We make survey instruments for mines and sell them through dealers, who also repair them. Our customers need a caged drone that maps ore passes and mined-out chambers by lidar, so that nobody has to enter them.

1. Volume is 120 a year, in small lots. It is a premium product, but tooling must pay back at that number.
2. It flies near rock in the dark. It must take contact at up to 1 m/s from any side and fly on, with the propellers kept off walls, roof and floor.
3. It must be no larger than 650 mm wide, 550 mm long and 200 mm high, and weigh 3.1 kg at take-off.
4. It must hover for 23 minutes on one battery.
5. With the battery down to 20% and air at 55 °C, it must still hold level with thrust of 1.3 times its weight.
6. It carries our lidar: 265 g, 65 x 65 mm base, four M3 holes on 48 x 36 mm, 44 mm dome, M12 plug at the rear, 12 V, 6.5 W. The lidar must see roof, walls and the way ahead.
7. It carries a stabilised 4K camera, 30 x 24 x 30 mm and 36 g, that can look straight up and straight down.
8. It brings at least 3,000 lm of its own light for the view ahead, and some for roof and floor.
9. It must meet IP53 and work from -20 to +55 °C.
10. A gloved user changes the battery in under a minute without tools. The battery must not go in the wrong way or come out in a knock.
11. A dealer replaces a broken arm or part of the cage on the bench with hand tools, without soldering.
12. Survey data comes out over USB-C without opening the body.

---

**What the brief loads onto the craft**

I take 3.5 kg as the flying mass. A stop from 1 m/s within 10 mm of give takes 0.5 × 3.5 × 1² / 0.01 = 175 N, at about 5 g, if the force stays even; a springy stop needs 20 mm for that, and peaks at 350 N in 10 mm. The 175 N is my knock case; the give is an assumption to test. Hover and heat at +55 °C are the other two cases.

**Decisions**

1. **A flat cage, not a ball.** A sphere round four rotors would be over 500 mm high, against 200 allowed. I use a double-rail guard along each side and bowed rods above and below. The whole measures 578 x 479 x 177 mm.

2. **Propellers hang below the arms.** Above the arms they would turn at about z 145, across the view of the lidar dome at z 138. Below, they turn at z 70, between rails at z 59 and 100. The nearest post is about 6 mm from the blade tips.

3. **190 mm propellers.** The size limits would allow about 225 mm. That would lift hover from about 16 to 18.5 minutes before the larger frame's mass, still short of 23. The frame must still grow to take them, at the cost of clearance in a narrow pass, with motors rated at 1.3 × 0.15 × 225 / 190 = 0.23 N m at the least, and more as mass rises.

4. **Rotor power.** At 3.45 kg, before wiring, each rotor lifts 8.5 N. Air speed through the disc is √(8.5 / (2 × 1.2 × 0.0284)) = 11 m/s, so ideal power is 94 W. At 48% overall efficiency four rotors take about 780 W; the electronics, and the lamps at half power, bring it to about 820 W. The centre of mass lies about 17 mm ahead of the rotors' centre, so the front pair carries 58% and needs an estimated 0.15 N m each, to be tested. The direct-drive motors are rated at 0.2 and peak at 0.35 N m. Each has its own two bearings.

5. **A 216 Wh battery.** Twelve 21700 cells, six in series and two in parallel, give 21.6 V and 140 A. Flying 23 minutes at 820 W needs 314 Wh, or some 450 g more battery, which then needs more power itself. Mass is already over, so this waits for the buyer (check 4). The rotors' peak of 135 A would exceed the 125 A fuse rating, and an open fuse drops the craft. The flight board therefore reads the pack's current and limits thrust to hold it at 100 A, 80% of that rating. The rotors' rated torque takes 75 A.

6. **Forked arms in hollow nylon.** Each arm holds a motor and reaches the guard at two tips. Walls are 3 mm. If one tip took the whole knock sideways, the branch would see about 175 × 84 / 450 = 33 MPa, against some 45 for PA12. A knock from above or below on the middle of a guard acts 210 mm out from the arms' roots. Shared by two arms, it puts about 88 × 210 / 390 = 47 MPa on each root, just over the limit; near a corner one arm takes more. The root is the weak spot, so each arm plugs into an aluminium socket and is held there by one screw. Its spigot, and the limb from there to the motor, must be aluminium: even one arm alone, knocked at a corner some 300 mm out on the larger frame, would then see 175 × 300 / 390 = 135 MPa at the root, against some 240 for 6061-T6. This adds mass, and the nylon round the motor and the sockets' hold in the hull have to be worked out for the same knock. Aluminium sleeves in the tips carry the screw force past the arms' nylon.

7. **Guards that bolt together.** Rails are 3 mm phenolic laminate, 18 mm wide, joined by eight aluminium posts a side. Printed bumpers cover the four corners and stand 26 to 29 mm outside the rail line. The posts pass through them, so the screws do not clamp the bumpers' nylon.

8. **Sprung glass-fibre rods.** Fourteen 2.5 mm rods form the cage. At the tightest bow they work at 45,000 × 1.25 / 155 = 363 of 1,300 MPa. That is 28%, close to the 30% or so that they bear for good, so creep has to be tested. Steel of the same size would be about four times heavier. Cord ties the crossings. Each of the twelve main rods is bonded into two anchors and, once its ties are cut, changes as a unit under two screws; the two short rods over the body are only lashed.

9. **A dry hull with a metal floor.** The 2 mm aluminium chassis plate closes the hull and carries heat from speed controller, radio and lidar. A plastic floor would trap it. The computer hangs under the deck; its heat sink and fan stand above, in a wet room that drains. The foam gaskets of belly, canopy and lamps are squeezed from 2 to 1.4 mm against hard stops.

10. **Lidar tilted forward 30°.** This drops the edge of its view ahead by the same angle, toward the 200 mm gap between the front bumpers. A six-rib guard covers the dome; ribs and rods shadow some beams, and the nose strap hides a band ahead from 16 to 19° below level.

11. **Camera in the nose.** Two direct-drive gimbal motors give 90° of pitch and 30° of roll each way. If 80 g hung 10 mm off the roll axis, it would need 0.008 N m; the motor gives 0.025. Rubber mounts part it from rotor vibration. An upright edge that enters the gap between the front bumpers would reach the lens, so a strap of glass laminate, 12 x 3 mm, crosses the gap on the upper rails. It bends about 10 mm at 175 N, so the whole knock in its middle peaks at √(3.5 × 17,500) = 247 N. It then sees 247 × 282 / 4 / 72 = 242 MPa, against some 340, and bends about 14 mm of the 24 mm that part it from the camera. It stays at least 41° above the camera's level line of sight, but crosses the middle of the picture when the camera looks about 32° up.

12. **Light at the corners.** A 1,700 lm lamp in each front bumper keeps the beams away from the lens. Their heat sinks face the propeller tips. A ring lamp on the lens lights roof and floor.

13. **Battery from the tail.** It slides into a cradle between guards that stand about 190 mm apart. A rib on one side keys it. Two quarter-turn latches hold it, each with stops and a ball detent.

14. **Leads.** Three motor leads run inside each arm and plug into the speed controller. Lamp leads share the front arms, and a connector parts them from each bumper. Rubber plugs seal the arms. The leads of camera and pitch motor pass through the roll motor's hollow shaft. Each branch of the power board has its own fuse.

**Making, at 120 a year**

- PA12, nylon powder printing: hull, canopy, arms, bumpers, cradle, latches, battery case and lid, lidar guard, gimbal parts. Moulds for so many large shapes would not pay. Hollow arms need openings to empty the powder, and the lead ways serve.
- Phenolic laminate, routed: rails and deck. They stay flat, with inside corners that a 3 mm cutter can reach.
- Aluminium 5052, laser cut: chassis plate, motor plates, grilles, lidar bracket and fins; only the fins are bent.
- Aluminium 6061: posts turned, heat sinks milled, arm sockets milled and broached, lidar posts sawn and drilled.
- PA6-GF30, injection moulded: rod anchors. At 24 a craft, 2,880 a year, one shape suits a mould.
- Foam and silicone, laser cut: gaskets and lead plugs. Copper cell strips, fish-paper cell barriers and acrylic lamp windows are laser cut too.
- FR4, etched and populated: boards for flight control, power, lamps and battery. The nose strap is routed from bare 3 mm sheet.
- Bought: motors, propellers, cells, speed controller, computer, radio, antennas, fan, rods, rubber feet, screws.

**Assembly and service**

1. Fit inserts, data socket and antennas to the hull.
2. Build electronics and gimbal on the chassis plate; close the belly.
3. Set the sockets on their pillars. Push in the arms with their motors.
4. Wire from above, then screw down deck, sockets and arms.
5. Lower in the lidar on its bracket; add its fins.
6. Fit cradle, canopy, lidar guard and whip antenna.
7. Build each guard and bring it up under the fork tips; screw the nose strap across.
8. Fit propellers, then spring in the rods one by one and tie them.
9. Slide in the battery and fit the latches.

Changing an arm is a long job. The dealer cuts the upper ties and takes off the upper rods, nose strap, canopy, lidar, deck and that arm's propeller, then unplugs the leads, undoes the last tip screws on that side and eases the guard down, so that the arm can slide out over it. On a front arm the lamp contacts must also be pressed out of their connector.

**Check against the brief**

1. Volume: the processes suit it; whether the one mould pays back is not costed, and needs its price set against that of printed anchors.
2. Contact at 1 m/s: missed by the sum in decision 6 for a knock from above or below, unless the rods soften it; the other sides are to be tested. At 350 N a branch would see 65 MPa, over PA12's 45, and the aluminium root 269, over 240. The guard's give has to be worked out, and branches and limbs sized for it. The nose strap keeps upright edges off the camera, but a narrow spike can pass between rods, or reach the camera under the strap. Closer rods, with some across that gap, must keep it out; their spacing has to be worked out against mass and the views of lidar and camera.
3. Size: met, 578 x 479 x 177 mm against 650 x 550 x 200. Mass: missed, about 3.45 kg before wiring. Printed parts and rails must get lighter, but by the model's volumes they weigh only some 0.9 kg. They cannot lose 3.45 - 3.1 = 0.35 kg and also make up for wiring, larger frame and motors, aluminium limbs, added rods and the pack's cooling, so the limit goes to the buyer (check 4).
4. Hover 23 minutes: missed. 216 × 60 / 820 is just under 16 with the battery run flat, so at best about 15 in use. Lighter structure and a larger battery would both be needed. Even at 3.1 kg with 225 mm propellers, 780 × (3.1 / 3.45)^1.5 × 190 / 225 + 40 = about 600 W still gives under 22 minutes flat. Question to the buyer: how far may mass rise, and may hover fall?
5. Thrust when low and hot: the front motors' rated torque allows about 0.2 / 0.15 = 1.33 times the weight; to be tested. That is too close to 1.3 for an estimate without wiring, so the larger motors must be sized for hot windings and the voltage left at 20%.
6. Lidar: mounting met, with four M3 holes on 48 x 36 mm, room for the 65 mm base and 44 mm dome, and an M12 plug on 12 V; view past ribs, rods and strap to be tested.
7. Camera: range met, 90° up and down; steadiness in flight to be tested.
8. Light: 3,400 lm ahead by rating; to be tested hot, since LEDs fade as they warm. The acrylic passes about 92%, or 3,128 lm, so brighter LEDs or metal-cored boards may be needed.
9. IP53 and cold: to be tested. Heat: missed by estimate. In hover each cell makes 19² × 0.007 = 2.5 W, which in 15 minutes warms its 70 g by some 2.5 × 900 / 70 = 32 K. From +55 °C that ends near 87 °C, over the usual limit of 60 to 80, so the pack needs a metal path for heat to the air.
10. Battery: keyed and latched; the minute in gloves is to be tested, and the latches' hold on the pack in a knock worked out.
11. Repair: hand tools and no soldering, but new ties and, for an arm, fresh sealant and much dismantling; to be tested at a dealer's bench.
12. Data: met, by a capped USB-C socket in the nose.

**Open points**

The model that follows has none of these changes yet.

- Release waits for the aluminium limbs, closer rods and a cooled pack.
- It also waits for larger propellers with their motors, lighter parts and the buyer's answer.

design.py (build123d, millimetres) builds the pieces and their assembly, and ends with product, the parts list, where each made piece names the folder of its shop programs. Its other words: bodies: what moves as one, the first standing still; joins: how the copies of a body hold; joints: a tree, each at 0 in the pose drawn; after: joints that move first; holds_by: the pair that keeps a setting, or hand, or load; stops: copies that meet at the end of a range; followers: pushed along until they touch; cables: drawn only; order: each copy with the way it comes from, and how far; show: about six seconds of the product at work; comes_out: pulls right out; yearly: how many are made in a year; spec: the ratings, loads, sizes and flows of such a product; drives: what moves each axis; tools: tool points with their payload; balances: it walks, flies, swims or balances. Part 1 of 4:

FILE: design.py
"""Caged lidar quadcopter for mine inspection. x to the right, y forward, z up; the lower cage stands on z = 0."""
import math
from functools import cache

from build123d import *


SIDES = (1, -1)  # right, left
UP, DOWN, FORWARD, BACK, RIGHT, LEFT = (0, 0, 1), (0, 0, -1), (0, 1, 0), (0, -1, 0), (1, 0, 0), (-1, 0, 0)
ON_BASE = (Align.CENTER, Align.CENTER, Align.MIN)
M3_CLEAR, M25_CLEAR, M2_CLEAR, TAPPING_PILOT = 3.4, 2.9, 2.4, 1.7
INSERT_D, INSERT_L, SUNK_D = 4, 4, 2.24 * 3

# Seals of closed-cell foam, squeezed 30% down to hard stops
GASKET_T, GASKET_W, FOAM_T, STOP_D = 2, 6, 5, 6.4
SQUEEZE = 0.3 * GASKET_T
STOP_H = GASKET_T - SQUEEZE
PLUG_T, PLUG_SQUEEZE = 5, 0.3  # solid rubber round the leads, squeezed 15%

# Guards
RAIL_X, RAIL_W, RAIL_T = 260, 18, 3
RAIL_TOP, RAIL_GAP = 100, 35
RAIL_LOW = RAIL_TOP - 2 * RAIL_T - RAIL_GAP  # underside of the lower rail
GUARD_Z = RAIL_TOP - RAIL_T - RAIL_GAP / 2
REAR_R, FRONT_R = 115, 96
REAR_BOW, FRONT_BOW = (RAIL_X - REAR_R, -95), (RAIL_X - FRONT_R, 118)
REAR_END, REAR_CORNER, FRONT_CORNER, FRONT_END = -111, -53, 56, 127  # angles on the bows
SIDE_POSTS = {"C": -86, "D": -37, "E": 50, "F": 99}
POST_D, POST_END_D, POST_END_L, POST_FLARE = 5, 6, 3, 3
RAIL_HOLE, POST_PLAY, SPIGOT_L = 4.5, 0.1, 1.5  # the posts pass through the bumpers, and their ends enter the rails
POST_THREAD, POST_DRILLED = 8.5, 11.5
BULGE, BUMPER_END, BUMPER_TAIL = {"rear": 26, "front": 29}, {"rear": 96, "front": 100}, {"rear": 24, "front": 36}
BUMPER_WALL, FLANGE_T, FLANGE_IN, FLANGE_OUT = 1.8, 2, 6, 8
BUMPER_HOLE, BUMPER_HOLE_AT = (17, 20), (14.5, 13.5)  # size in plan; out from the rail's centre line, and from the bumper's middle
BUMPER_HOLE_LEAN, BUMPER_HOLE_REACH = {"rear": 25, "front": 0}, 5  # square to the rear bumper's steeper slope, so that the rims have no feather edge
REAR_HOLES, FRONT_HOLES = (-106, 11.4, 10), (10, 12.8, 5)  # first angle, step, count
NOSE_AT, NOSE_W, NOSE_BOSS = 104, 12, 4.5  # strap across the gap ahead of the camera: its screws' angle on the bow, its width, and the depth of their bosses, which clear the lamp's heat sink

# Floodlights, inside the front bumpers
LAMP_ANGLE, LAMP_OUT, LAMP_BOX, LAMP_ROOM, LAMP_DEPTH = 96, 14, (66, 26), (44, 19), 7
LAMP_SCREW, LAMP_BOARD, LAMP_BOARD_SCREW = 28, (42, 17), 17.6
WINDOW, WINDOW_T = (48, 22), 2
LAMP_PLUG, LAMP_WAY, LAMP_WAY_D = (11, 5.3), (5.3, 2.5), 3.2  # the socket on the board; height, depth and bore of the way to it
LAMP_SINK, LAMP_SINK_BASE, LAMP_FINS, LAMP_SLOT_W, LAMP_RIB = (66, 25), 3, (46, 16), 4, 3.4  # level fins, open to the swirl from the blade tips
LAMP_THREAD, LAMP_DRILLED = 4, 5.5
LAMP_LINK, LAMP_LINK_AT = (12, 5, 4), (97, 120)  # the plug that parts a bumper from its arm; radius and angle on the bow
FIN_H, FIN_T, SLOT_W = 7, 1.4, 3

# Rotors and arms
ROTOR_X, ROTOR_Y = 149, {"rear": -102, "front": 100}
PROP_D, PROP_HUB_D, PROP_HUB_H = 190, 14, 8
BLADE = [(4, 9, 32, 3, 0), (16, 13, 27, 2.4, 0), (36, 20, 23, 2, 1), (60, 19, 15, 1.6, 1), (83, 12, 11, 1.2, -1), (PROP_D / 2 - 0.5, 4, 10, 0.8, -4)]  # radius, chord, pitch angle, thickness, lead
BLADE_ANGLE = {("rear", 1): 157, ("rear", -1): 4, ("front", 1): 286, ("front", -1): 248}
ARM_SWEEP, ARM_L, ARM_Z = 23, 108, 94.5
HUB_R, HUB_LOW, HUB_TOP, HUB_EDGE, HUB_BLEND, STUB = 18.5, 99, 115, 4, 22, 36
ARM_W, BRANCH_W, ARM_WALL = 20, 15, 3
COLLAR_D, COLLAR_L = 24.6, 12
ROOT_D, ROOT_PLAY, O_RING, O_RING_AT, GROOVE_W = 21, 0.4, (19, 1.5), ARM_L - 6, 2  # squeezed 20%, groove filled to 74%
ARM_BORE, ARM_BORE_Z, ARM_INSERT_Z = 10, ARM_Z - 2, ARM_Z + 8.75  # the insert's rim is flush with the spigot, and bears on the socket's bore
MOTOR_LEAD, LAMP_LEAD, LEAD_GAP, MOTOR_LEAD_AT, LAMP_LEAD_AT = 2, 0.8, 0.1, -1.2, 2  # diameters, and heights in that bore
TAB_D, TAB_T = 16, 7
TIP_SLEEVE_D = 6  # takes the screw's force through the nylon
CLOVER_T, CLOVER_LOBE, CLOVER_CORE = 2, 4.8, 8.5
CLOVER_ANGLE = {"rear": 37, "front": 55}
TIE_AT = 78
MOTOR_Z, MOTOR_D, MOTOR_H, MOTOR_BASE_D, MOTOR_BASE_T = 100, 35, 26, 30, 3.5
MOTOR_PCD, STATOR_D, STATOR_H, SHAFT_D, STUD_L = 19, 28, 12, 5, 16  # 2812 outrunner
BEARING_D, BEARING_W = 11, 5  # 685
SOCKET, SOCKET_BORE, SOCKET_CHAMFER, SOCKET_SCREW, KEY_W, KEY_TO = (20, 30, 25), 18, 0.5, 12, 4, 10.5
SOCKET_LOW = ARM_Z - SOCKET[2] / 2

# Body
WALL, PLATE_T, BOARD_T, BOARD_CORNER = 2, 2, 1.6, 2
PLAN = [(42, -88, 7), (59, -45, 5), (42, -21, 4), (42, 35, 3), (58, 42, 5), (57, 60, 30), (44.5, 104, 24), (28, 124, 20)]  # right half: x, y, corner radius
BELLY_Z = 65
FLOOR_Z = BELLY_Z + PLATE_T
HULL_Z = FLOOR_Z + STOP_H
DECK_Z = ARM_Z + SOCKET[2] / 2
RIM_Z = DECK_Z + PLATE_T
BOSS_D, REAR_POST, FRONT_POST, WAIST_POST = 8, (30, -82), (39.5, 100), (36.5, 8)
CANOPY_SLOT = 1  # travel of the canopy's rear screws, for what hull and canopy differ in length as printed
DECK_FRONT, DECK_NOTCH, BULKHEAD_Y, RIM_GASKET_W = 68.5, (26, 60), 4, 3.5
DRAINS, DRAIN_W = [(12, PLAN[0][1]), (PLAN[2][0], 1)], 3
DECK_WINDOW, DECK_WINDOW_Y = (34, 21), 19.5  # passes the lidar's plug and the whip's coax
TUNNEL_X, TUNNEL_Y, TUNNEL_Z = 15.5, 95, 83  # under the nose, for the roll motor
VENT_D, VENT_HOLE, HULL_VENT = 10, 4, (0, 114)  # in the tunnel's still air, so that the barometer reads the height
PORT_D, PORT_L, PORT_NUT, PORT_Z = 12, 9, 2.5, 96  # USB-C socket in the nose
LEDGE_Z, LEDGE_EDGE = 117, 4
HUMP_REAR, HUMP_START, HUMP_END, HUMP_Z, HUMP_SLOPE, HUMP_EDGE = -78, -70, 64, 131, 0.14, 9
HUMP_REAR_W, HUMP_FRONT_W = (35, 30), (39.5, 35.5)  # half widths at foot and top
SHOULDERS = [(113, [(38, 38), (56, 44), (55, 61), (43, 103), (26, 121)]), (126, [(34, 40), (50, 47), (50, 65), (40.5, 95), (23, 107)]), (138, [(26, 44), (37, 50), (37, 68), (34, 80), (20, 85)])]
SPINE, SPINE_RAMP, SPINE_H = [(21, -35), (26, 57)], 9, 2  # the raised panel ahead of the grille
SHIELD, SHIELD_DEPTH = [(0, -6), (14, 6), (19.5, 28), (19, 50)], 1  # the recess in it, from its point forward
TOP_GRILLE, TOP_GRILLE_Y = (44, 32), -52
CREASES, CREASE_W = (-18, 0, 18), 1.6  # ribs down the tail
EAR_GRILLE = [(36.5, -73), (43, -73), (54, -46), (36.5, -22)]
GRILLE_T, GRILLE_LAND, MESH_AF, MESH_PITCH = 0.8, 1.5, 2.4, 3.3
SMA_D, SMA_L, SMA_NUT, SMA_AT = 6.35, 10.5, 2, (42, -13, 95)  # 1/4-36 SMA bulkhead
ANTENNA_KNEE, ANTENNA_L, ANTENNA_WAY, ANTENNA_TIP = 32, 106, (62, 94, 12), (10, 5)
SHOE_L, SHOE_PLAY = 8, 0.5  # each blade ends in a shoe on its front arm, and so cannot turn into the propeller
WHIP_AT, WHIP_BASE, WHIP_L, WHIP_HEADING, WHIP_RISE = (14, 47), 16, 242, 52, 2.5
SCREW_WELL, WHIP_WELL, WELL_WALL = 6.2, 12.5, 1.5  # recesses in the canopy, for its screws' heads and for an 8 mm socket on the whip's panel nut

# Lidar
LIDAR_AT, LIDAR_TILT, DOME_R = (0, 95, 138), 30, 22
LIDAR_W, LIDAR_H, LIDAR_NECK, LIDAR_TAPER, LIDAR_HOLES = 65, 38, 10, 14, (36, 48)  # depths under the dome's centre
LIDAR_SOCKET_Z, M12_D, M12_L, LIDAR_PLUG = -29, 12, 9, (13, 21.5, 31)  # M12 at the rear; its angled plug's diameter, reach and leg
COWL_TOP, GUARD_R, GUARD_RIB, GUARD_SCREW = -4.5, 31, (3, 2.6), 36.5
# The lidar's heat goes by its bracket and two posts to the chassis plate
BRACKET, BRACKET_T, BRACKET_WINGS, BRACKET_WINGS_Y, BRACKET_GAP = (48, 58), 3, (82, 22), 8, (20, 8)
PIER, PIER_AT, PIER_PITCH, PIER_TOP_SCREWS, PIER_THREAD, PIER_DRILLED = (8, 20), (37, 81.5), 10, (7, 15), 6.5, 9
COOLING_FIN, COOLING_FIN_X, COOLING_FOOT, FIN_BEND_R = (48, 36), 47, (14.5, 16), 2

# Electronics
SPACER_L, DAMPER_L = 8, 8
BOARD_Z = FLOOR_Z + SPACER_L
STACK_Y, STACK_PITCH, FLIGHT_BOARD, ESC_W = -19, 30.5, 38, 46  # 30.5 mm controller stack
FLIGHT_Z = BOARD_Z + BOARD_T + DAMPER_L
POWER_Y, POWER_BOARD, POWER_HOLES, POWER_PIN_D = 61, (58, 54), (50, 46), 4.2
RADIO_Y, RADIO, DRIVER_Y, DRIVER, UNIT_SCREW = -64, (44, 28, 12), 19, (36, 22, 6), 11
COOLER_Y, COMPUTER, COMPUTER_HOLES, SPREADER, SPREADER_H = -47, (45, 66, 10), (38, 47), 30, 1.6
SINK, SINK_BASE, SINK_SLOTS = (52, 54), 2, 6
FAN_W, FAN_T, FAN_PITCH = 40, 10, 32
FAN_Z = RIM_Z + SINK_BASE + FIN_H
FAN_WAY, GIMBAL_WAY, GROMMET_HOLE, FAN_LEAD, MAIN_LEAD = (-6, -4), (0, 101), 8, 1.5, 4.6
DUCT, DUCT_WALL, DUCT_GAP = (41, 39), 1.2, 0.4  # from the top grille down to the fan
ESC_PAD, COMPUTER_PAD = (22, 22, 8), (28, 28, 0.5)  # thermal pads, squeezed 15 and 20%
ESC_PLUG_X, ESC_PLUG_Y, ESC_PLUG_PITCH, ESC_PLUG_H = 21, {"rear": -17, "front": 16}, 3.5, 4
ESC_SUPPLY_Y = STACK_Y + 21.5
CAPACITOR, CAPACITOR_AT, CAPACITOR_PITCH, CAPACITOR_LEAD = (10, 20), (24.5, 12), 5, 1.2  # two radial cans on the speed controller's supply pads, bedded on the chassis plate
CAPACITOR_Z = FLOOR_Z + CAPACITOR[0] / 2
POWER_PLUGS = {"lamp right": (17.5, -17), "lamp left": (-17.5, -17), "flight": (0, -12), "gimbal": (12, -9), "radio": (-11.5, -9), "computer": (-21, -9)}
FLIGHT_PLUGS = {"power": (-4.5, 14.5), "gimbal": (6.5, 14.5), "computer": (-15.5, 0), "radio": (15.5, 0), "motors": (0, -14.5)}
COMPUTER_PLUGS, COMPUTER_PLUG_Z = {"flight": -18, "supply": -12, "fan": -6, "lidar": 0, "camera": 6, "data": 12, "radio": 18}, DECK_Z - 5.5
RADIO_PLUGS = {"left": -17.5, "supply": -10.5, "flight": -3.5, "whip": 3.5, "computer": 10.5, "right": 17.5}
DRIVER_PLUGS, SOCKET_H = {"roll": -5, "pitch": 2, "supply": 9, "flight": 15}, 2

# Battery
PACK, PACK_REAR, PACK_Z, PACK_WALL, PACK_EDGE = (78, 160, 44), -89, 18, 1.8, 3
PACK_FRONT, PACK_TOP = PACK_REAR + PACK[1], PACK_Z + PACK[2]
CELL_D, CELL_L, CELL_PITCH, CELL_RISE, CELL_FIRST, SERIES = 21.6, 70.2, 21.8, 19.2, (-75.8, 30.4), 6  # 21700 cells in their sleeves
STRIP_T, STRIP_W, STRIP_TAB, STRIP_BEND_R, SADDLE_X = 0.4, 14, 10, 0.5, 20
PAPER_T, BARRIER_T, BARRIER_Z, BARRIER_HOLE, END_RIBS = 0.4, 0.5, (21, 57.6), 4, (-55, -15, 22)  # fish paper between the rows and over the strips
PLUG, PLUG_Z, PLUG_FLANGE, BLADE_X = (32, 9, 16), 52, (36, 1.6), 6.5
SHROUD, SHROUD_L, SHROUD_PLAY, BLADE_SIZE = (26, 10), 7, 0.7, (1.2, 5)  # its play is more than the pack's, so that the cradle takes the knocks
INLET, INLET_Y, INLET_SCREW, INLET_FLANGE_T, CUP_H = (24, 10), 78.5, 18, 5, 5
FUSE, FUSE_AT, VENT_AT = (12.5, 10, 6.8), (18, 10), (-27, 45)  # on the monitor board; on the front wall
MONITOR_BOARD, MONITOR_Z, SENSE_PLUGS, SENSE_PITCH = (68, 38), 40, {1: (-17.5, 14), -1: (-28.5, 14)}, 1.25
PANEL, PANEL_Z, PANEL_DEPTH, KEY_LEAD_Z = (54, 25), 41, 0.8, 35  # the panel in the rear face is the power key
FINGER_W, FINGER_POCKET = 44, [(2.2, 0), (18, 0), (14, 4), (11.8, 9), (11.8, 12), (2.2, 12)]  # under the tail, to pull the pack
PACK_RIB, PACK_RIB_Z, LEAD_IN = (2.5, 4), 26, (4, 1)  # on the right side only, so that it goes in one way
CRADLE_PLAY, CRADLE_LUG = 0.4, 4
FEET, FEET_Y = (62, 112), 8  # under the cradle, level with the lower cage
RUBBER_FOOT_D = 15  # diameter at the product
RUBBER_FOOT_D2 = 12.5  # diameter at the floor
RUBBER_FOOT_H = 10  # height
RUBBER_FOOT_HOLE = 3.3  # hole for the screw
RUBBER_FOOT_SINK = 6.8  # recess for the screw's head
RUBBER_FOOT_SEAT = 2.8  # from the product to the face under the screw's head
RUBBER_FOOT_WASHER = 8.4  # washer's outside diameter
LATCH_AT, LATCH_REACH, LATCH_T, LATCH_TURN = (46, 55), 9, 4, 90
LATCH_BUSH, LATCH_LUG = (5, 5), (200, 220)  # the lug's angles from the shut tab
DETENT_R, PLUNGER, PLUNGER_COLLAR, BALL_D, BALL_OUT, DIMPLE = 6.5, (4, 5), (4.6, 1), 3, 0.8, 0.6

# Gimbal
CAMERA_AT, CAMERA, LENS, RING_LAMP = (0, 155, 67), (30, 24, 30), (18, 12), (29, 7)
GIMBAL_D, GIMBAL_L, GIMBAL_PCD, GIMBAL_BORE, GIMBAL_WALL, GIMBAL_LEAD = 25, 14, 14, 5, 3, 7
ROLL_Y, PITCH_X, YOKE_Y = 107, 32, 126.5
MOUNT_DAMPERS, MOUNT_Y, MOUNT_DROP = (51, 18), 101, 14
ROLL_RANGE, PITCH_RANGE = 30, 90
STOP_W, STOP_R, ROLL_STOP, ROLL_FINGER = 6, 16.5, 35, 20  # hard stops at 35 degrees of roll and 120 of pitch keep the leads from winding up

# Cage
ROD_D, ROD_STEP = 2.5, 2.6  # glass fibre in epoxy, 45 GPa: at the tightest bow, R155, it works at 360 of 1300 MPa, under the 30% that it bears for good
ANCHOR_D, ANCHOR_T, ANCHOR_RISE, ANCHOR_ROOT, BARREL_D, BARREL_L, ROD_SEAT = 13, 4, 29, (6, 3), 5.6, 21, 11
ANCHOR_PIN, ANCHOR_PIN_AT = (2, 1.8), 5.3  # under the barrel: it sets the heading
ANCHOR_HEADING = {1: dict(A=134, B=138, D=181, E=185, G=214, H=216), -1: dict(A=137, B=150, D=178, E=193, G=227, H=238)}  # upper cage, lower cage
NODE, NODE_LEAN = {1: (106, 12.5, 159.5), -1: (96.5, -11.5, 8.5)}, {1: 12, -1: 6}
NODE_HEADING = {1: dict(arch=92, rear=27, front=-36, bridge=-14, stay=0), -1: dict(arch=91, rear=33, front=-20)}  # from the inmost rod outward
CROSSING = {("rear", 1): ((0, -72.5, 165.5), 10), ("front", 1): ((0, 107.5, 171.2), -17), ("rear", -1): ((0, -93.5, 4), -8), ("front", -1): ((0, 48, 5.5), 8)}  # place, slope along y; the upper front one bears on the lidar's guard
BOWS = {  # the shape that the rods take when they are sprung in and lashed: free points between anchor, crossing, node and anchor
    ("arch", 1): [[(135.5, -88, 148)], [(130, 112, 150.5)]],
    ("rear", 1): [[(-46.5, -133, 149)], [(50, -24.5, 169)], [(171, 36.5, 143)]],
    ("front", 1): [[(-44.5, 147.5, 149.5)], [(53.5, 57.5, 175)], [(168.5, -23.5, 145)]],
    ("arch", -1): [[(122, -105.5, 15)], [(110, 61.5, 8), (152, 128, 17)]],
    ("rear", -1): [[(-44, -142, 18.5)], [(45, -50.5, 2)], [(166, 24, 17)]],
    ("front", -1): [[(-51.5, 109.5, 18.5)], [(44.5, 14, 2)], [(166.5, -28.5, 18.5)]],
}
BRIDGE_TOP = {"bridge": (0, 27, 175.5), "stay": (0, 13, 175.5)}
LASHING_R = 3.6


def polar(centre, radius, angle):
    return centre[0] + radius * math.cos(math.radians(angle)), centre[1] + radius * math.sin(math.radians(angle))


def both(*points):
    """Points of the right side, each followed by its twin on the left."""
    return [(side * p[0], *p[1:]) for p in points for side in SIDES]


def grid(pitch, y=0):
    return both((pitch[0] / 2, y - pitch[1] / 2), (pitch[0] / 2, y + pitch[1] / 2))


def heading(angle, rise=0):
    return Vector(*polar((0, 0), math.cos(math.radians(rise)), angle), math.sin(math.radians(rise)))


def flip(v, side):
    return Vector(side * Vector(v).X, Vector(v).Y, Vector(v).Z)


POSTS = {"A": polar(REAR_BOW, REAR_R, REAR_END), "B": polar(REAR_BOW, REAR_R, REAR_CORNER), **{k: (RAIL_X, y) for k, y in SIDE_POSTS.items()}, "G": polar(FRONT_BOW, FRONT_R, FRONT_CORNER), "H": polar(FRONT_BOW, FRONT_R, FRONT_END)}
FORK_TIPS = {"rear": "CA", "front": "FH"}
NOSE_SCREW = polar(FRONT_BOW, FRONT_R, NOSE_AT)
INWARD = {"rear": 180 - ARM_SWEEP, "front": 180 + ARM_SWEEP}  # from the right rotors to the body
ROTORS = [(end, side) for end in ROTOR_Y for side in SIDES]
SOCKET_AT = {end: polar((ROTOR_X, y), ARM_L + SOCKET[0] / 2, INWARD[end]) for end, y in ROTOR_Y.items()}
PILLARS = both(*[polar(SOCKET_AT[end], SOCKET_SCREW, INWARD[end] + turn) for end in ROTOR_Y for turn in (90, -90)])
ARM_SCREWS = both(*SOCKET_AT.values())
SUNK_SCREWS = PILLARS[:4] + ARM_SCREWS[:2]  # the rear ones lie flush, in the fan's room
CRADLE_SCREWS = [p for p in PILLARS if abs(p[0]) > PACK[0] / 2]
BELLY_SCREWS = both(REAR_POST, WAIST_POST, FRONT_POST)
STACK_HOLES = grid((STACK_PITCH, STACK_PITCH), STACK_Y)
UNIT_SCREWS = both((UNIT_SCREW, RADIO_Y), (UNIT_SCREW, DRIVER_Y))
LOWER_CELLS, UPPER_CELLS = [[(CELL_FIRST[0] + (k + (1 - row) / 2) * CELL_PITCH, CELL_FIRST[1] + row * CELL_RISE) for k in range(SERIES)] for row in (0, 1)]
CELLS = LOWER_CELLS[::-1] + UPPER_CELLS  # pairs in series: back along the lower row and forward along the upper, so that both poles end at the monitor board
PIER_SCREWS = both(*[(PIER_AT[0], PIER_AT[1] + way * PIER_PITCH / 2) for way in SIDES])
WING_SCREWS = both(*[(PIER_AT[0], y) for y in PIER_TOP_SCREWS])
LIDAR = Plane(LIDAR_AT, x_dir=(1, 0, 0), z_dir=heading(90, 90 - LIDAR_TILT))
LIDAR_SOCKET = Plane(LIDAR.from_local_coords((0, -LIDAR_W / 2, LIDAR_SOCKET_Z)), x_dir=-LIDAR.z_dir, z_dir=-LIDAR.y_dir)
ROOF = Plane((0, HUMP_START, HUMP_Z), x_dir=(1, 0, 0), z_dir=(0, -HUMP_SLOPE, 1))
LAMP = Plane((*polar(FRONT_BOW, FRONT_R + LAMP_OUT, LAMP_ANGLE), GUARD_Z), x_dir=heading(LAMP_ANGLE + 90), z_dir=heading(LAMP_ANGLE))
ANTENNAS = [Plane(flip(SMA_AT, side), x_dir=(0, *ANTENNA_WAY[1:]), z_dir=(side, 0, 0)) for side in SIDES]
PORT = Plane((0, PLAN[-1][1], PORT_Z), x_dir=RIGHT, z_dir=FORWARD)
MONITOR = Plane((0, PACK_FRONT - PLUG[1], MONITOR_Z), x_dir=RIGHT, z_dir=BACK)
LATCHES = [Plane((side * LATCH_AT[0], PACK_REAR, LATCH_AT[1]), x_dir=RIGHT, z_dir=BACK) for side in SIDES]


def roof_z(y):
    return HUMP_Z + HUMP_SLOPE * (y - HUMP_START)


def on_roof(x, y):
    return Plane((x, y, roof_z(y)), x_dir=(1, 0, 0), z_dir=ROOF.z_dir)


def anchor_pin(post, cage):
    return polar(POSTS[post], ANCHOR_PIN_AT, ANCHOR_HEADING[cage][post])


def outline(corners, inset=0):
    """A sketch through anticlockwise corners (x, y, radius), drawn in by inset."""
    points, arcs = [Vector(x, y) for x, y, _ in corners], []
    for k, p in enumerate(points):
        a, b = (p - points[k - 1]).normalized(), (points[(k + 1) % len(points)] - p).normalized()
        radius = max(corners[k][2] - math.copysign(inset, a.cross(b).Z), 0.6)
        corner = p + Vector(-a.Y - b.Y, a.X + b.X) * (inset / (1 + a.dot(b)))
        run = radius * math.tan(math.radians(a.get_angle(b)) / 2)
        arcs.append((corner - a * run, a, corner + b * run))
    with BuildSketch() as sketch:
        with BuildLine():
            for k, (start, way, end) in enumerate(arcs):
                Line(arcs[k - 1][2], start)
                TangentArc(start, end, tangent=way)
        make_face()
    return sketch.sketch


def whole(half):
    return [*half, *[(-p[0], *p[1:]) for p in reversed(half)]]


def plan(inset=0):
    return outline(whole(PLAN), inset)


def pegs(points, d, z0, z1, mode=Mode.ADD):
    """Upright bosses or holes in the part that is being built."""
    extrude(Sketch([Face(Wire.make_circle(d / 2, Plane((x, y, z0)))) for x, y in points]), amount=z1 - z0, dir=UP, mode=mode)


def block(x0, x1, y0, y1, z0, z1, mode=Mode.ADD):
    add(Solid.make_box(abs(x1 - x0), y1 - y0, z1 - z0, Plane((min(x0, x1), y0, z0))), mode=mode)


def peg(start, way, d, length, mode=Mode.ADD):
    add(Solid.make_cylinder(d / 2, length, Plane(start, z_dir=way)), mode=mode)


def sector(inner, outer, first, last):
    with BuildSketch() as fan:
        with BuildLine():
            arcs = [CenterArc((0, 0), radius, first, last - first) for radius in (inner, outer)]
            for end in (0, 1):
                Line(arcs[0] @ end, arcs[1] @ end)
        make_face()
    return fan.sketch


def lead_plug(bore, *slots):
    """A rubber plug, larger than its bore, with slots (x, length, width, angle) that the leads fill. They are laid in through a slit, which the bore shuts."""
    with BuildPart() as plug:
        with BuildSketch():
            Circle(bore / 2 + PLUG_SQUEEZE)
            for x, length, width, angle in slots:
                with Locations((x, 0)):
                    SlotOverall(length, width, angle, mode=Mode.SUBTRACT)
            with Locations((slots[0][0], 0)):
                Rectangle(bore, 0.3, align=(Align.MAX, Align.CENTER), mode=Mode.SUBTRACT)
        extrude(amount=PLUG_T)
    return plug.part


def mirrored(part):
    with BuildPart() as twin:
        add(part)
        mirror(about=Plane.YZ, mode=Mode.REPLACE)
    return twin.part


# ---------------------------------------------------------------- guards


def guard_rail(cage, anchors):
    with BuildPart() as rail:
        with BuildSketch():
            with BuildLine():
                CenterArc(REAR_BOW, REAR_R, REAR_END, -REAR_END)
                Line((RAIL_X, REAR_BOW[1]), (RAIL_X, FRONT_BOW[1]))
                CenterArc(FRONT_BOW, FRONT_R, 0, FRONT_END)
                offset(amount=RAIL_W / 2)
            make_face()
            with Locations(*POSTS.values()):
                Circle(RAIL_HOLE / 2, mode=Mode.SUBTRACT)
            with Locations(*[anchor_pin(post, cage) for post in anchors]):
                Circle(ANCHOR_PIN[0] / 2 + 0.05, mode=Mode.SUBTRACT)
            if cage > 0:
                with Locations(NOSE_SCREW):
                    Circle(M3_CLEAR / 2, mode=Mode.SUBTRACT)
        extrude(amount=RAIL_T)
    return rail.part


def make_rail():
    return guard_rail(1, "BDEG")


def make_lower_rail():
    return guard_rail(-1, "ABDEGH")


def make_nose_strap():
    with BuildPart() as strap:
        with BuildSketch():
            SlotCenterToCenter(2 * NOSE_SCREW[0], NOSE_W)
            with Locations(*both((NOSE_SCREW[0], 0))):
                Circle(M3_CLEAR / 2, mode=Mode.SUBTRACT)
        extrude(amount=RAIL_T)
    return strap.part


POST_L = RAIL_GAP + 2 * SPIGOT_L
POST_END = [((RAIL_HOLE - POST_PLAY) / 2 - 0.2, 0), ((RAIL_HOLE - POST_PLAY) / 2, 0.3), ((RAIL_HOLE - POST_PLAY) / 2, SPIGOT_L), (POST_END_D / 2, SPIGOT_L),
            (POST_END_D / 2, SPIGOT_L + POST_END_L), (POST_D / 2, SPIGOT_L + POST_END_L + POST_FLARE)]  # radius and height, from the spigot to the waist


def make_post():
    half = [(0, POST_DRILLED + 0.75), (1.25, POST_DRILLED), (1.25, POST_THREAD), (1.5, POST_THREAD), (1.5, 0), *POST_END]  # M3 in both ends
    with BuildPart() as post:
        with BuildSketch(Plane.XZ):
            Polygon(*half, *[(r, POST_L - z) for r, z in reversed(half)], align=None)
        revolve(axis=Axis.Z)
    return post.part


def bumper_section(y, bulge, solid=False):
    """The bumper's C across the straight rail at y: two flanges and a half ellipse."""
    back, high, wide = -FLANGE_IN - FLANGE_OUT, RAIL_GAP / 2, bulge - FLANGE_OUT
    with BuildSketch(Plane((RAIL_X + FLANGE_OUT, y, GUARD_Z), x_dir=(1, 0, 0), z_dir=(0, -1, 0))) as section:
        with BuildLine():
            outer, inner = [[(u * math.sin(k * math.pi / 8), v * math.cos(k * math.pi / 8)) for k in range(9)] for u, v in ((wide, high), (wide - BUMPER_WALL, high - FLANGE_T))]
            Spline(outer)
            if solid:
                Polyline(outer[0], (back, high), (back, -high), outer[-1])
            else:
                Spline(inner)
                for way in SIDES:
                    Polyline((0, way * high), (back, way * high), (back, way * (high - FLANGE_T)), (0, way * (high - FLANGE_T)))
        make_face()
    return section.sketch.face()


def bumper_holes(end):
    """The cut for one hole in the upper slope and its twin in the lower, about the rail's centre line. It flares outward, and its inner end stays upright."""
    lean = BUMPER_HOLE_LEAN[end]
    slope = Plane((BUMPER_HOLE_AT[0], 0, BUMPER_HOLE_AT[1]), x_dir=heading(0, -lean), z_dir=heading(0, 90 - lean))
    with BuildPart() as pair:
        for out in (-BUMPER_HOLE_REACH, BUMPER_HOLE_REACH):
            with BuildSketch(slope.offset(out)):
                Ellipse(BUMPER_HOLE[0] / 2 / math.cos(math.radians(lean)) + out * math.tan(math.radians(lean)), BUMPER_HOLE[1] / 2)
        loft(ruled=True)
        mirror(about=Plane.XY)
    return pair.part


def bumper(end, centre, radius, angle, holes, posts):
    first, step, count = holes
    way, pair = math.copysign(1, angle), bumper_holes(end)
    with BuildPart() as shell:
        revolve(bumper_section(centre[1], BULGE[end]), Axis((*centre, 0), (0, 0, way)), abs(angle) + 10)
        loft([bumper_section(centre[1], BULGE[end]), bumper_section(centre[1] - way * BUMPER_TAIL[end], FLANGE_OUT + 4)], ruled=True)
        split(bisect_by=Plane.YZ.offset(BUMPER_END[end]))
        with Locations((*centre, GUARD_Z)):
            with PolarLocations(radius, count, first, step * count):
                add(pair, mode=Mode.SUBTRACT)
        pegs([POSTS[k] for k in posts], POST_END_D + 0.3, RAIL_LOW, RAIL_TOP, Mode.SUBTRACT)
    return shell.part


@cache
def make_rear_bumper_right():
    return bumper("rear", REAR_BOW, REAR_R, REAR_END, REAR_HOLES, "ABC")


def front_bumper(side):
    with BuildPart() as housing:
        with BuildSketch(LAMP):
            RectangleRounded(*LAMP_BOX, 4)
        extrude(amount=BULGE["front"])
        revolve(bumper_section(FRONT_BOW[1], BULGE["front"] - BUMPER_WALL / 2, True), Axis((*FRONT_BOW, 0), UP), FRONT_END, mode=Mode.INTERSECT)
    with BuildPart() as shell:
        add(bumper("front", FRONT_BOW, FRONT_R, FRONT_END, FRONT_HOLES, "FGH"))
        add(housing.part)
        with BuildSketch(LAMP):
            RectangleRounded(*LAMP_ROOM, 2)
        extrude(amount=LAMP_DEPTH, mode=Mode.SUBTRACT)
        with BuildSketch(LAMP.offset(LAMP_DEPTH - WINDOW_T)):
            RectangleRounded(WINDOW[0] + 0.4, WINDOW[1] + 0.4, 3.2)
        extrude(amount=WINDOW_T, mode=Mode.SUBTRACT)
        for out in (0, BULGE["front"] - LAMP_OUT - LAMP_DEPTH + 1):  # the mouth flares, and lets the light out over 120 degrees
            with BuildSketch(LAMP.offset(LAMP_DEPTH + out)):
                RectangleRounded(WINDOW[0] + 0.4 + 2 * out, WINDOW[1] + 0.4 + 2 * out, 3.2 + out)
        loft(mode=Mode.SUBTRACT)
        for x, y in both((LAMP_SCREW, 0)):
            peg(LAMP.from_local_coords((x, y, -STOP_H)), LAMP.z_dir, STOP_D, STOP_H)
            peg(LAMP.from_local_coords((x, y, -STOP_H)), LAMP.z_dir, INSERT_D, INSERT_L + 3, Mode.SUBTRACT)
        peg(LAMP.from_local_coords((LAMP_BOX[0] / 2, side * LAMP_WAY[0], LAMP_WAY[1])), -LAMP.x_dir, LAMP_WAY_D, 13, Mode.SUBTRACT)  # way for the leads
        pegs([NOSE_SCREW], BOSS_D, RAIL_TOP - RAIL_T - NOSE_BOSS, RAIL_TOP - RAIL_T)
        pegs([NOSE_SCREW], INSERT_D, GUARD_Z, RAIL_TOP, Mode.SUBTRACT)
    return shell.part


def make_rear_bumper_left():
    return mirrored(make_rear_bumper_right())


def make_front_bumper_right():
    return front_bumper(1)


def make_front_bumper_left():
    return mirrored(front_bumper(-1))


def make_lamp_window():
    with BuildPart() as window:
        with BuildSketch():
            RectangleRounded(*WINDOW, 3)
        extrude(amount=WINDOW_T)
    return window.part


def make_lamp_gasket():
    with BuildPart() as gasket:
        with BuildSketch():
            RectangleRounded(*LAMP_SINK, 3)
            RectangleRounded(*LAMP_ROOM, 2, mode=Mode.SUBTRACT)
            with GridLocations(2 * LAMP_SCREW, 0, 2, 1):
                Circle(STOP_D / 2 + 0.2, mode=Mode.SUBTRACT)
        extrude(amount=GASKET_T)
    return gasket.part


def make_lamp_plug():
    return lead_plug(LAMP_WAY_D, (0, 2 * LAMP_LEAD + LEAD_GAP, LAMP_LEAD, 0))


LAMP_SLOTS = [way * ((LAMP_RIB + LAMP_SLOT_W) / 2 + k * (LAMP_SLOT_W + FIN_T)) for way in SIDES for k in (0, 1)]


def make_lamp_sink():
    with BuildPart() as sink:
        Box(*LAMP_SINK, LAMP_SINK_BASE, align=ON_BASE)
        Box(LAMP_FINS[0], LAMP_SINK[1], LAMP_SINK_BASE + LAMP_FINS[1], align=ON_BASE)
        with Locations(*[(0, y, LAMP_SINK_BASE) for y in LAMP_SLOTS]):
            Box(LAMP_FINS[0], LAMP_SLOT_W, LAMP_FINS[1], align=ON_BASE, mode=Mode.SUBTRACT)
        pegs(both((LAMP_SCREW, 0)), M3_CLEAR, 0, LAMP_SINK_BASE, Mode.SUBTRACT)
        pegs(both((LAMP_BOARD_SCREW, 0)), 2, 0, LAMP_THREAD, Mode.SUBTRACT)  # M2, blind, so that no water passes
        pegs(both((LAMP_BOARD_SCREW, 0)), 1.6, 0, LAMP_DRILLED, Mode.SUBTRACT)
    return sink.part


def board(size, holes, d):
    with BuildPart() as card:
        with BuildSketch():
            RectangleRounded(*size, BOARD_CORNER)
            with Locations(*holes):
                Circle(d / 2, mode=Mode.SUBTRACT)
        extrude(amount=BOARD_T)
    return card.part


def make_lamp_board():
    return board(LAMP_BOARD, both((LAMP_BOARD_SCREW, 0)), 2.2)


# ---------------------------------------------------------------- arms and rotors


def limb(angle, rows):
    """A loft outward from the rotor's axis through rows (distance, width, underside, top, corner radius)."""
    with BuildPart() as body:
        for distance, width, low, top, radius in rows:
            with BuildSketch(Plane(heading(angle) * distance + (0, 0, (low + top) / 2), x_dir=heading(angle + 90), z_dir=heading(angle))):
                RectangleRounded(width, top - low, radius)
        loft()
    return body.part


def room(rows):
    return [(s, w - 2 * ARM_WALL, low + ARM_WALL, top - ARM_WALL, max(r - ARM_WALL, 2.5)) for s, w, low, top, r in rows]


def branch(end, tip):
    """Heading and length from a right rotor to a fork tip."""
    x, y = POSTS[tip][0] - ROTOR_X, POSTS[tip][1] - ROTOR_Y[end]
    return math.degrees(math.atan2(y, x)), math.hypot(x, y)


ARM_ROWS = [(STUB, ARM_W, HUB_LOW, HUB_TOP, HUB_EDGE), (56, 19, 95, 112.5, 6), (TIE_AT, 19, 89.5, 108, 7.5), (ARM_L - COLLAR_L + 2, 19, ARM_Z - 9.5, ARM_Z + 9.5, 9)]


def branch_rows(length):
    neck = BRANCH_W - 0.5
    return [(STUB, BRANCH_W, HUB_LOW, HUB_TOP, HUB_EDGE), (length - 48, neck, 98.5, 114, 4.5), (length - 26, neck, 99, 112.5, 4.5), (length - 12, neck, RAIL_TOP + 0.3, 110.5, 4), (length - 2, neck - 0.5, RAIL_TOP + 0.6, RAIL_TOP + TAB_T - 0.4, 2)]


def antenna_shoe():
    """On the front right hub. The blade's tip enters it as the arm is pushed home."""
    way = Vector(ANTENNA_WAY).normalized()
    tip = Plane(Vector(SMA_AT) + (SMA_NUT + ANTENNA_KNEE - ROTOR_X, -ROTOR_Y["front"], 0) + way * (ANTENNA_L + SHOE_PLAY), x_dir=Vector(RIGHT) - way * way.X, z_dir=way)
    width, height = [size + 2 * SHOE_PLAY for size in ANTENNA_TIP]
    slip = tip.to_local_coords(tip.origin + heading(INWARD["front"]))
    slip *= -SHOE_L / slip.Z
    with BuildPart() as shoe:
        with BuildSketch(tip.offset(-SHOE_L)):
            RectangleRounded(width + 2 * WALL, height + 2 * WALL, 3)
        extrude(amount=3 * SHOE_L)
        with BuildSketch(tip):
            RectangleRounded(width, height, 1)
        with BuildSketch(tip.offset(-SHOE_L)):  # the mouth flares the way that the blade comes
            with Locations((slip.X / 2, slip.Y / 2)):
                RectangleRounded(width + abs(slip.X), height + abs(slip.Y), 1)
        loft(mode=Mode.SUBTRACT)
    return shoe.part


@cache
def arm(end):
    """A right arm about its rotor's axis."""
    inward, branches = INWARD[end], [branch(end, tip) for tip in FORK_TIPS[end]]
    axis, root = heading(inward), Vector(0, 0, ARM_Z)
    with BuildPart() as fork:
        with BuildSketch(Plane.XY.offset(HUB_LOW)):
            Circle(HUB_R)
            for angle, width in [(inward, ARM_W), *[(a, BRANCH_W) for a, _ in branches]]:
                with Locations(heading(angle) * STUB / 2):
                    Rectangle(STUB, width, rotation=angle)
            offset(amount=HUB_BLEND)  # out and back: this blends the three crotches
            offset(amount=-HUB_BLEND)
        extrude(amount=HUB_TOP - HUB_LOW)
        rims = fork.edges().group_by(Axis.Z)
        fillet([e for e in rims[0] + rims[-1] if math.hypot(e.center().X, e.center().Y) < STUB - 0.1], HUB_EDGE)
        add(limb(inward, ARM_ROWS))
        if end == "front":
            add(antenna_shoe())
        peg(root + axis * (ARM_L - COLLAR_L), axis, ROOT_D, COLLAR_L)
        with BuildSketch(Plane(root + axis * (O_RING_AT - GROOVE_W / 2), z_dir=axis)):
            Circle(ROOT_D)
            Circle(O_RING[0] / 2, mode=Mode.SUBTRACT)
        extrude(amount=GROOVE_W, mode=Mode.SUBTRACT)
        spigot = Plane(root + axis * ARM_L + (0, 0, ROOT_PLAY / 2 - 0.02), x_dir=DOWN, z_dir=axis)  # keyed; its screw draws it to the top of the bore
        with BuildSketch(spigot):
            Circle((SOCKET_BORE - ROOT_PLAY) / 2)
            Rectangle(KEY_TO - 0.3, KEY_W - ROOT_PLAY, align=(Align.MIN, Align.CENTER))
        extrude(amount=SOCKET[0] - 1)
        with BuildSketch(spigot.offset(SOCKET[0] - 1)):
            Circle(SOCKET_BORE / 2 - ROOT_PLAY)
        extrude(amount=1, taper=30)
        pegs([polar((0, 0), ARM_L + SOCKET[0] / 2, inward)], INSERT_D, ARM_INSERT_Z - INSERT_L - 0.85, DECK_Z, Mode.SUBTRACT)
        for post, (angle, length) in zip(FORK_TIPS[end], branches):
            tip = [polar((0, 0), length, angle)]
            add(limb(angle, branch_rows(length)))
            pegs(tip, TAB_D, RAIL_TOP, RAIL_TOP + TAB_T)
            pegs(tip, ANCHOR_D + 0.8, RAIL_TOP + TAB_T, HUB_TOP, Mode.SUBTRACT)
            pegs(tip, TIP_SLEEVE_D + 0.2, RAIL_TOP, HUB_TOP, Mode.SUBTRACT)
            if post in ANCHOR_HEADING[1]:
                pegs([polar(tip[0], ANCHOR_PIN_AT, ANCHOR_HEADING[1][post])], ANCHOR_PIN[0] + 0.3, RAIL_TOP + TAB_T - ANCHOR_PIN[1] - 0.7, HUB_TOP, Mode.SUBTRACT)
            rows = room(branch_rows(length)[:3])
            add(limb(angle, [(HUB_R, *rows[0][1:]), *rows]), mode=Mode.SUBTRACT)
            peg((0, 0, HUB_LOW + 8), heading(angle), 4, HUB_R + 2, Mode.SUBTRACT)
            peg(heading(angle) * (length - 38) + (0, 0, 105), heading(angle, -35), 4.5, 16, Mode.SUBTRACT)  # drain, and way for the lamp leads, whose contacts are threaded through before they go into their plug
        rows = room(ARM_ROWS)
        add(limb(inward, [(HUB_R - 4, *rows[0][1:]), *rows]), mode=Mode.SUBTRACT)
        peg(axis * (ARM_L - COLLAR_L) + (0, 0, ARM_BORE_Z), axis, ARM_BORE, COLLAR_L + SOCKET[0] + 1, Mode.SUBTRACT)
        peg((0, 0, HUB_LOW + 8), axis, 4.5, HUB_R, Mode.SUBTRACT)
        with BuildSketch(Plane.XY.offset(HUB_LOW - 2)):  # way for the motor leads
            with Locations(axis * (HUB_R + 3)):
                RectangleRounded(16, 8, 2, rotation=inward)
        extrude(amount=7, mode=Mode.SUBTRACT)
        pegs([(0, 0)], MOTOR_BASE_D + 0.4, HUB_LOW - 1, MOTOR_Z, Mode.SUBTRACT)  # pilot for the motor
        pegs([(0, 0)], 10, MOTOR_Z, HUB_TOP - 3, Mode.SUBTRACT)
        pegs(motor_screws(end), M3_CLEAR, HUB_LOW, HUB_TOP, Mode.SUBTRACT)
    return fork.part


def motor_screws(end):
    return [polar((0, 0), MOTOR_PCD / 2, CLOVER_ANGLE[end] + 90 * k) for k in range(4)]


def make_rear_arm_right():
    return arm("rear")


def make_front_arm_right():
    return arm("front")


def make_rear_arm_left():
    return mirrored(arm("rear"))


def make_front_arm_left():
    return mirrored(arm("front"))


MOTOR_SLOT = (MOTOR_LEAD_AT, 3 * MOTOR_LEAD + 2 * LEAD_GAP, MOTOR_LEAD, 90)


def make_rear_arm_plug():
    return lead_plug(ARM_BORE, MOTOR_SLOT)


def make_front_arm_plug():
    return lead_plug(ARM_BORE, MOTOR_SLOT, (LAMP_LEAD_AT - 1, 2 * LAMP_LEAD + LEAD_GAP + 2, LAMP_LEAD, 0))


def make_motor_plate():
    with BuildPart() as plate:
        with BuildSketch() as clover:
            Circle(CLOVER_CORE)
            with PolarLocations(MOTOR_PCD / 2, 4):
                Circle(CLOVER_LOBE)
            fillet([v for v in clover.vertices() if min(abs(v.X), abs(v.Y)) > 1], 2)
            with PolarLocations(MOTOR_PCD / 2, 4):
                Circle(M3_CLEAR / 2, mode=Mode.SUBTRACT)
        extrude(amount=CLOVER_T)
    return plate.part


def make_arm_socket():
    length, width, height = SOCKET
    with BuildPart() as socket:
        Box(height, width, length)
        Cylinder(SOCKET_BORE / 2, length, mode=Mode.SUBTRACT)
        chamfer(socket.edges().filter_by(GeomType.CIRCLE).sort_by(Axis.Z)[-1], SOCKET_CHAMFER)
        block(0, KEY_TO, -KEY_W / 2, KEY_W / 2, -length, length, Mode.SUBTRACT)
        with BuildSketch(Plane.YZ):
            with GridLocations(2 * SOCKET_SCREW, 0, 2, 1):
                Circle(M3_CLEAR / 2)
        extrude(amount=height, both=True, mode=Mode.SUBTRACT)
        peg((0, 0, 0), (-1, 0, 0), M3_CLEAR, height, Mode.SUBTRACT)  # for the arm's screw
    return socket.part


def make_arm_tie():
    _, width, low, top, radius = next(row for row in ARM_ROWS if row[0] == TIE_AT)
    with BuildPart() as tie:
        with BuildSketch():
            RectangleRounded(width + 2.1, top - low + 2.2, radius + 1)
            with Locations((0, (low - top) / 2 - 2.4)):
                Rectangle(4.5, 4)
            RectangleRounded(width + 0.1, top - low + 0.2, radius, mode=Mode.SUBTRACT)
        extrude(amount=1.25, both=True)
    return tie.part


BEARING_SEATS = (1, MOTOR_H - 4 - BEARING_W)
STATOR_Z = 8


def make_motor_base():
    with BuildPart() as base:
        with BuildSketch():
            Circle(MOTOR_BASE_D / 2)
            with PolarLocations(MOTOR_PCD / 2, 4):
                Circle(1.5, mode=Mode.SUBTRACT)
        extrude(amount=MOTOR_BASE_T)
        Cylinder(BEARING_D / 2 + 1, BEARING_SEATS[1] + BEARING_W, align=ON_BASE)
        Cylinder(BEARING_D / 2 - 1, MOTOR_H, align=ON_BASE, mode=Mode.SUBTRACT)
        pegs([(0, 0)], BEARING_D, 0, BEARING_SEATS[0] + BEARING_W, Mode.SUBTRACT)
        pegs([(0, 0)], BEARING_D, BEARING_SEATS[1], MOTOR_H, Mode.SUBTRACT)
    return base.part


def make_motor_stator():
    with BuildPart() as stator:
        pegs([(0, 0)], STATOR_D, STATOR_Z, STATOR_Z + STATOR_H)
        pegs([(0, 0)], STATOR_D - 2, STATOR_Z - 2, STATOR_Z + STATOR_H + 2)  # coil heads
        with PolarLocations(STATOR_D * 0.45, 12):
            Box(STATOR_D * 0.32, 1.2, MOTOR_H, align=ON_BASE, mode=Mode.SUBTRACT)
        Cylinder(BEARING_D / 2 + 1, MOTOR_H, align=ON_BASE, mode=Mode.SUBTRACT)
    return stator.part


def make_motor_bearing():
    with BuildPart() as bearing:
        Cylinder(BEARING_D / 2, BEARING_W, align=ON_BASE)
        Cylinder(SHAFT_D / 2 + 0.03, BEARING_W, align=ON_BASE, mode=Mode.SUBTRACT)
    return bearing.part


def make_motor_bell():
    ring = MOTOR_D / 2 - 1.3
    with BuildPart() as bell:
        with BuildSketch(Plane.XZ):
            Polygon((0, 0.3), (SHAFT_D / 2 + 1, 0.3), (SHAFT_D / 2 + 1, 0.95), (SHAFT_D / 2, 0.95), (SHAFT_D / 2, MOTOR_H - 3.9), (SHAFT_D / 2 + 1, MOTOR_H - 3.9), (SHAFT_D / 2 + 1, MOTOR_H - 3), (ring, MOTOR_H - 3), (ring, MOTOR_BASE_T + 1), (MOTOR_D / 2, MOTOR_BASE_T + 1), (MOTOR_D / 2, MOTOR_H - 2.5),
                    (ring, MOTOR_H - 1), (PROP_HUB_D / 2, MOTOR_H - 1), (PROP_HUB_D / 2, MOTOR_H), (SHAFT_D / 2, MOTOR_H), (SHAFT_D / 2, MOTOR_H + STUD_L), (0, MOTOR_H + STUD_L), align=None)
        revolve(axis=Axis.Z)
        with BuildSketch(Plane.XY.offset(STATOR_Z)):  # 14 magnets
            with PolarLocations(STATOR_D / 2 + 0.3, 14):
                Rectangle(2.1, 5, align=(Align.MIN, Align.CENTER))
        extrude(amount=STATOR_H)
        with BuildSketch(Plane.XY.offset(MOTOR_H - 3)):  # windows between six spokes
            with PolarLocations(11.5, 6):
                RectangleRounded(7, 7, 2)
        extrude(amount=3, mode=Mode.SUBTRACT)
    return bell.part


@cache
def make_propeller_ccw():
    with BuildPart() as blade:
        for radius, chord, pitch, thickness, lead in BLADE:
            with BuildSketch(Plane.YZ.offset(radius)):
                nose, tail = [Vector(lead, 0) + heading(pitch) * (way * chord / 2) for way in SIDES]
                with BuildLine():
                    for camber in (0.75, -0.25):
                        ThreePointArc(nose, Vector(lead, 0) + heading(pitch + 90) * (camber * thickness), tail)
                make_face()
        loft()
    with BuildPart() as propeller:
        Cylinder(PROP_HUB_D / 2, PROP_HUB_H)
        with PolarLocations(0, 3):
            add(blade.part)
        Cylinder(SHAFT_D / 2 + 0.05, PROP_HUB_H, mode=Mode.SUBTRACT)
    return propeller.part


def make_propeller_cw():
    with BuildPart() as propeller:
        add(make_propeller_ccw())
        mirror(about=Plane.XZ, mode=Mode.REPLACE)
    return propeller.part


# ---------------------------------------------------------------- body


def tunnel(grow=0):
    with BuildSketch() as notch:
        with Locations((0, TUNNEL_Y - grow)):
            RectangleRounded(2 * (TUNNEL_X + grow), 60, 2 + grow, align=(Align.CENTER, Align.MIN))
    return notch.sketch


def belly_frame():
    """The band, with a lobe at each screw, on which the belly is sealed."""
    with BuildSketch() as frame:
        add(plan())
        add(plan(GASKET_W), mode=Mode.SUBTRACT)
        for x, y in BELLY_SCREWS + CRADLE_SCREWS:
            SlotCenterPoint((x + math.copysign(8, x), y), (x, y), BOSS_D + 3)
        add(tunnel(GASKET_W))
        add(tunnel(), mode=Mode.SUBTRACT)
        add(plan(), mode=Mode.INTERSECT)
    return frame.sketch

def jack_seat(wall):
    """A collar behind a wall, which keeps an SMA jack's hexagon from turning."""
    with BuildPart() as seat:
        with BuildSketch(wall.offset(-WALL)):
            Circle(6)
            RegularPolygon(4.2, 6, major_radius=False, mode=Mode.SUBTRACT)
        extrude(amount=WALL - 0.3, both=True)
    return seat.part


def make_hull():
    with BuildPart() as hull:
        extrude(Plane.XY.offset(HULL_Z) * plan(), amount=RIM_Z - HULL_Z)
        extrude(Plane.XY.offset(HULL_Z) * plan(WALL), amount=RIM_Z - HULL_Z, mode=Mode.SUBTRACT)
        extrude(Plane.XY.offset(HULL_Z) * belly_frame(), amount=WALL)
        pegs(PILLARS, BOSS_D, HULL_Z, SOCKET_LOW)
        pegs(both(REAR_POST), BOSS_D + 1, HULL_Z, DECK_Z)
        pegs(both(FRONT_POST), BOSS_D + 1, HULL_Z, RIM_Z)
        pegs(both(WAIST_POST), BOSS_D, HULL_Z, HULL_Z + 9)
        pegs(BELLY_SCREWS + CRADLE_SCREWS, STOP_D, FLOOR_Z, HULL_Z)
        with BuildSketch(Plane.XY.offset(HULL_Z)):  # webs from the pillars to the wall
            for x, y in PILLARS:
                SlotCenterPoint((x + math.copysign(12, x), y), (x, y), 3)
            add(plan(WALL / 2), mode=Mode.INTERSECT)
        extrude(amount=SOCKET_LOW - 1 - HULL_Z)
        with BuildSketch(Plane.XY.offset(HULL_Z)):
            add(tunnel(WALL))
            add(plan(WALL / 2), mode=Mode.INTERSECT)
        extrude(amount=TUNNEL_Z + WALL - HULL_Z)
        extrude(Plane.XY.offset(HULL_Z) * tunnel(), amount=TUNNEL_Z - HULL_Z, mode=Mode.SUBTRACT)
        for at, d in ((GIMBAL_WAY, GROMMET_HOLE), (HULL_VENT, VENT_HOLE)):
            pegs([at], d, TUNNEL_Z, TUNNEL_Z + WALL, Mode.SUBTRACT)
        peg(PORT.origin, BACK, PORT_D + 0.3, WALL, Mode.SUBTRACT)
        for side in SIDES:
            add(jack_seat(ANTENNAS[SIDES.index(side)]))
            peg(flip(SMA_AT, side), (-side, 0, 0), SMA_D + 0.25, WALL, Mode.SUBTRACT)
            for end, y in ROTOR_Y.items():
                way = flip(heading(INWARD[end]), side)
                mouth = Plane(Vector(side * ROTOR_X, y, ARM_Z) + way * (ARM_L - COLLAR_L), z_dir=way)
                peg(mouth.origin, way, COLLAR_D, COLLAR_L - 0.3)
                peg(mouth.origin, way, ROOT_D + ROOT_PLAY, COLLAR_L, Mode.SUBTRACT)
                add(Solid.make_cone(ROOT_D / 2 + 0.8, ROOT_D / 2, 2, mouth), mode=Mode.SUBTRACT)  # leads the O-ring in
        for points, top in ((PILLARS, SOCKET_LOW), (both(REAR_POST), DECK_Z), (both(FRONT_POST), RIM_Z)):
            pegs(points, INSERT_D, top - INSERT_L - 2, top, Mode.SUBTRACT)
        pegs(BELLY_SCREWS + CRADLE_SCREWS, INSERT_D, FLOOR_Z, FLOOR_Z + INSERT_L + 3, Mode.SUBTRACT)
    return hull.part


def make_belly_gasket():
    with BuildPart() as gasket:
        extrude(belly_frame(), amount=GASKET_T)
        pegs(BELLY_SCREWS + CRADLE_SCREWS, STOP_D + 0.4, 0, GASKET_T, Mode.SUBTRACT)
    return gasket.part


def canopy_pegs(d, z0, z1, mode=Mode.ADD):
    """Bosses or holes at the canopy's screws: round at the front, where they locate it, and slotted along y at the rear."""
    with BuildSketch() as seats:
        with Locations(*both(FRONT_POST)):
            Circle(d / 2)
        with Locations(*both(REAR_POST)):
            SlotCenterToCenter(CANOPY_SLOT, d, 90)
    extrude(Plane.XY.offset(z0) * seats.sketch, amount=z1 - z0, dir=UP, mode=mode)


def make_deck_gasket():
    # Stuck on the deck, it seals the canopy to the hull and floors the fan's room, which is wet; the heat sink and the grommet are bedded in sealant
    with BuildSketch() as dry_room:
        add(plan(RIM_GASKET_W))
        with Locations((0, BULKHEAD_Y + 2 * WALL)):
            Rectangle(200, 200, align=(Align.CENTER, Align.MAX), mode=Mode.SUBTRACT)
        with Locations(*both(FRONT_POST)):
            Circle(BOSS_D / 2 + 1.5, mode=Mode.SUBTRACT)
    with BuildPart() as gasket:
        with BuildSketch():
            add(plan())
            add(dry_room.sketch, mode=Mode.SUBTRACT)
            with Locations((0, COOLER_Y)):
                Rectangle(*SINK, mode=Mode.SUBTRACT)
        extrude(amount=GASKET_T)
        canopy_pegs(STOP_D + 0.4, 0, GASKET_T, Mode.SUBTRACT)
        pegs([FAN_WAY], GROMMET_HOLE + 3.4, 0, GASKET_T, Mode.SUBTRACT)
        pegs(SUNK_SCREWS, SUNK_D + 0.4, 0, GASKET_T, Mode.SUBTRACT)
    return gasket.part


def make_inlet_gasket():
    with BuildPart() as gasket:
        with BuildSketch():
            RectangleRounded(INLET[0] + 4.4, INLET[1] + 4.4, 4.2)
            RectangleRounded(INLET[0] - 1.6, INLET[1] - 1.6, 1.2, mode=Mode.SUBTRACT)  # it hugs the inlet
        extrude(amount=GASKET_T)
    return gasket.part


def make_chassis_plate():
    # Aluminium, since it carries the heat of speed controller, radio and lidar out of the sealed hull
    with BuildPart() as plate:
        with BuildSketch():
            add(plan())
            add(tunnel(), mode=Mode.SUBTRACT)
            with Locations(*BELLY_SCREWS, *CRADLE_SCREWS, *STACK_HOLES, *grid(POWER_HOLES, POWER_Y), *UNIT_SCREWS, *grid(MOUNT_DAMPERS, MOUNT_Y), *PIER_SCREWS, *both((INLET_SCREW, INLET_Y))):
                Circle(M3_CLEAR / 2, mode=Mode.SUBTRACT)
            with Locations((0, INLET_Y)):
                RectangleRounded(INLET[0] + 0.4, INLET[1] + 0.4, 2.2, mode=Mode.SUBTRACT)
        extrude(amount=PLATE_T)
    return plate.part


def make_deck_plate():
    with BuildPart() as plate:
        with BuildSketch():
            add(plan(WALL + 0.3))
            with Locations((0, DECK_FRONT)):
                Rectangle(200, 100, align=(Align.CENTER, Align.MIN), mode=Mode.SUBTRACT)
            with Locations((0, DECK_NOTCH[1])):
                RectangleRounded(2 * DECK_NOTCH[0], 40, 3, align=(Align.CENTER, Align.MIN), mode=Mode.SUBTRACT)
            with Locations((0, COOLER_Y)):
                RectangleRounded(SPREADER + 1, SPREADER + 1, 3, mode=Mode.SUBTRACT)
            with Locations(*PILLARS, *ARM_SCREWS, *both(REAR_POST)):
                Circle(M3_CLEAR / 2, mode=Mode.SUBTRACT)
            with Locations(*grid(COMPUTER_HOLES, COOLER_Y)):
                Circle(M25_CLEAR / 2, mode=Mode.SUBTRACT)
            with Locations(FAN_WAY):
                Circle(GROMMET_HOLE / 2, mode=Mode.SUBTRACT)
            with Locations((0, DECK_WINDOW_Y)):
                RectangleRounded(*DECK_WINDOW, 4, mode=Mode.SUBTRACT)
        extrude(amount=PLATE_T)
        with Locations(*[(x, y, PLATE_T) for x, y in SUNK_SCREWS]):
            CounterSinkHole(M3_CLEAR / 2, SUNK_D / 2, counter_sink_angle=90)
    return plate.part
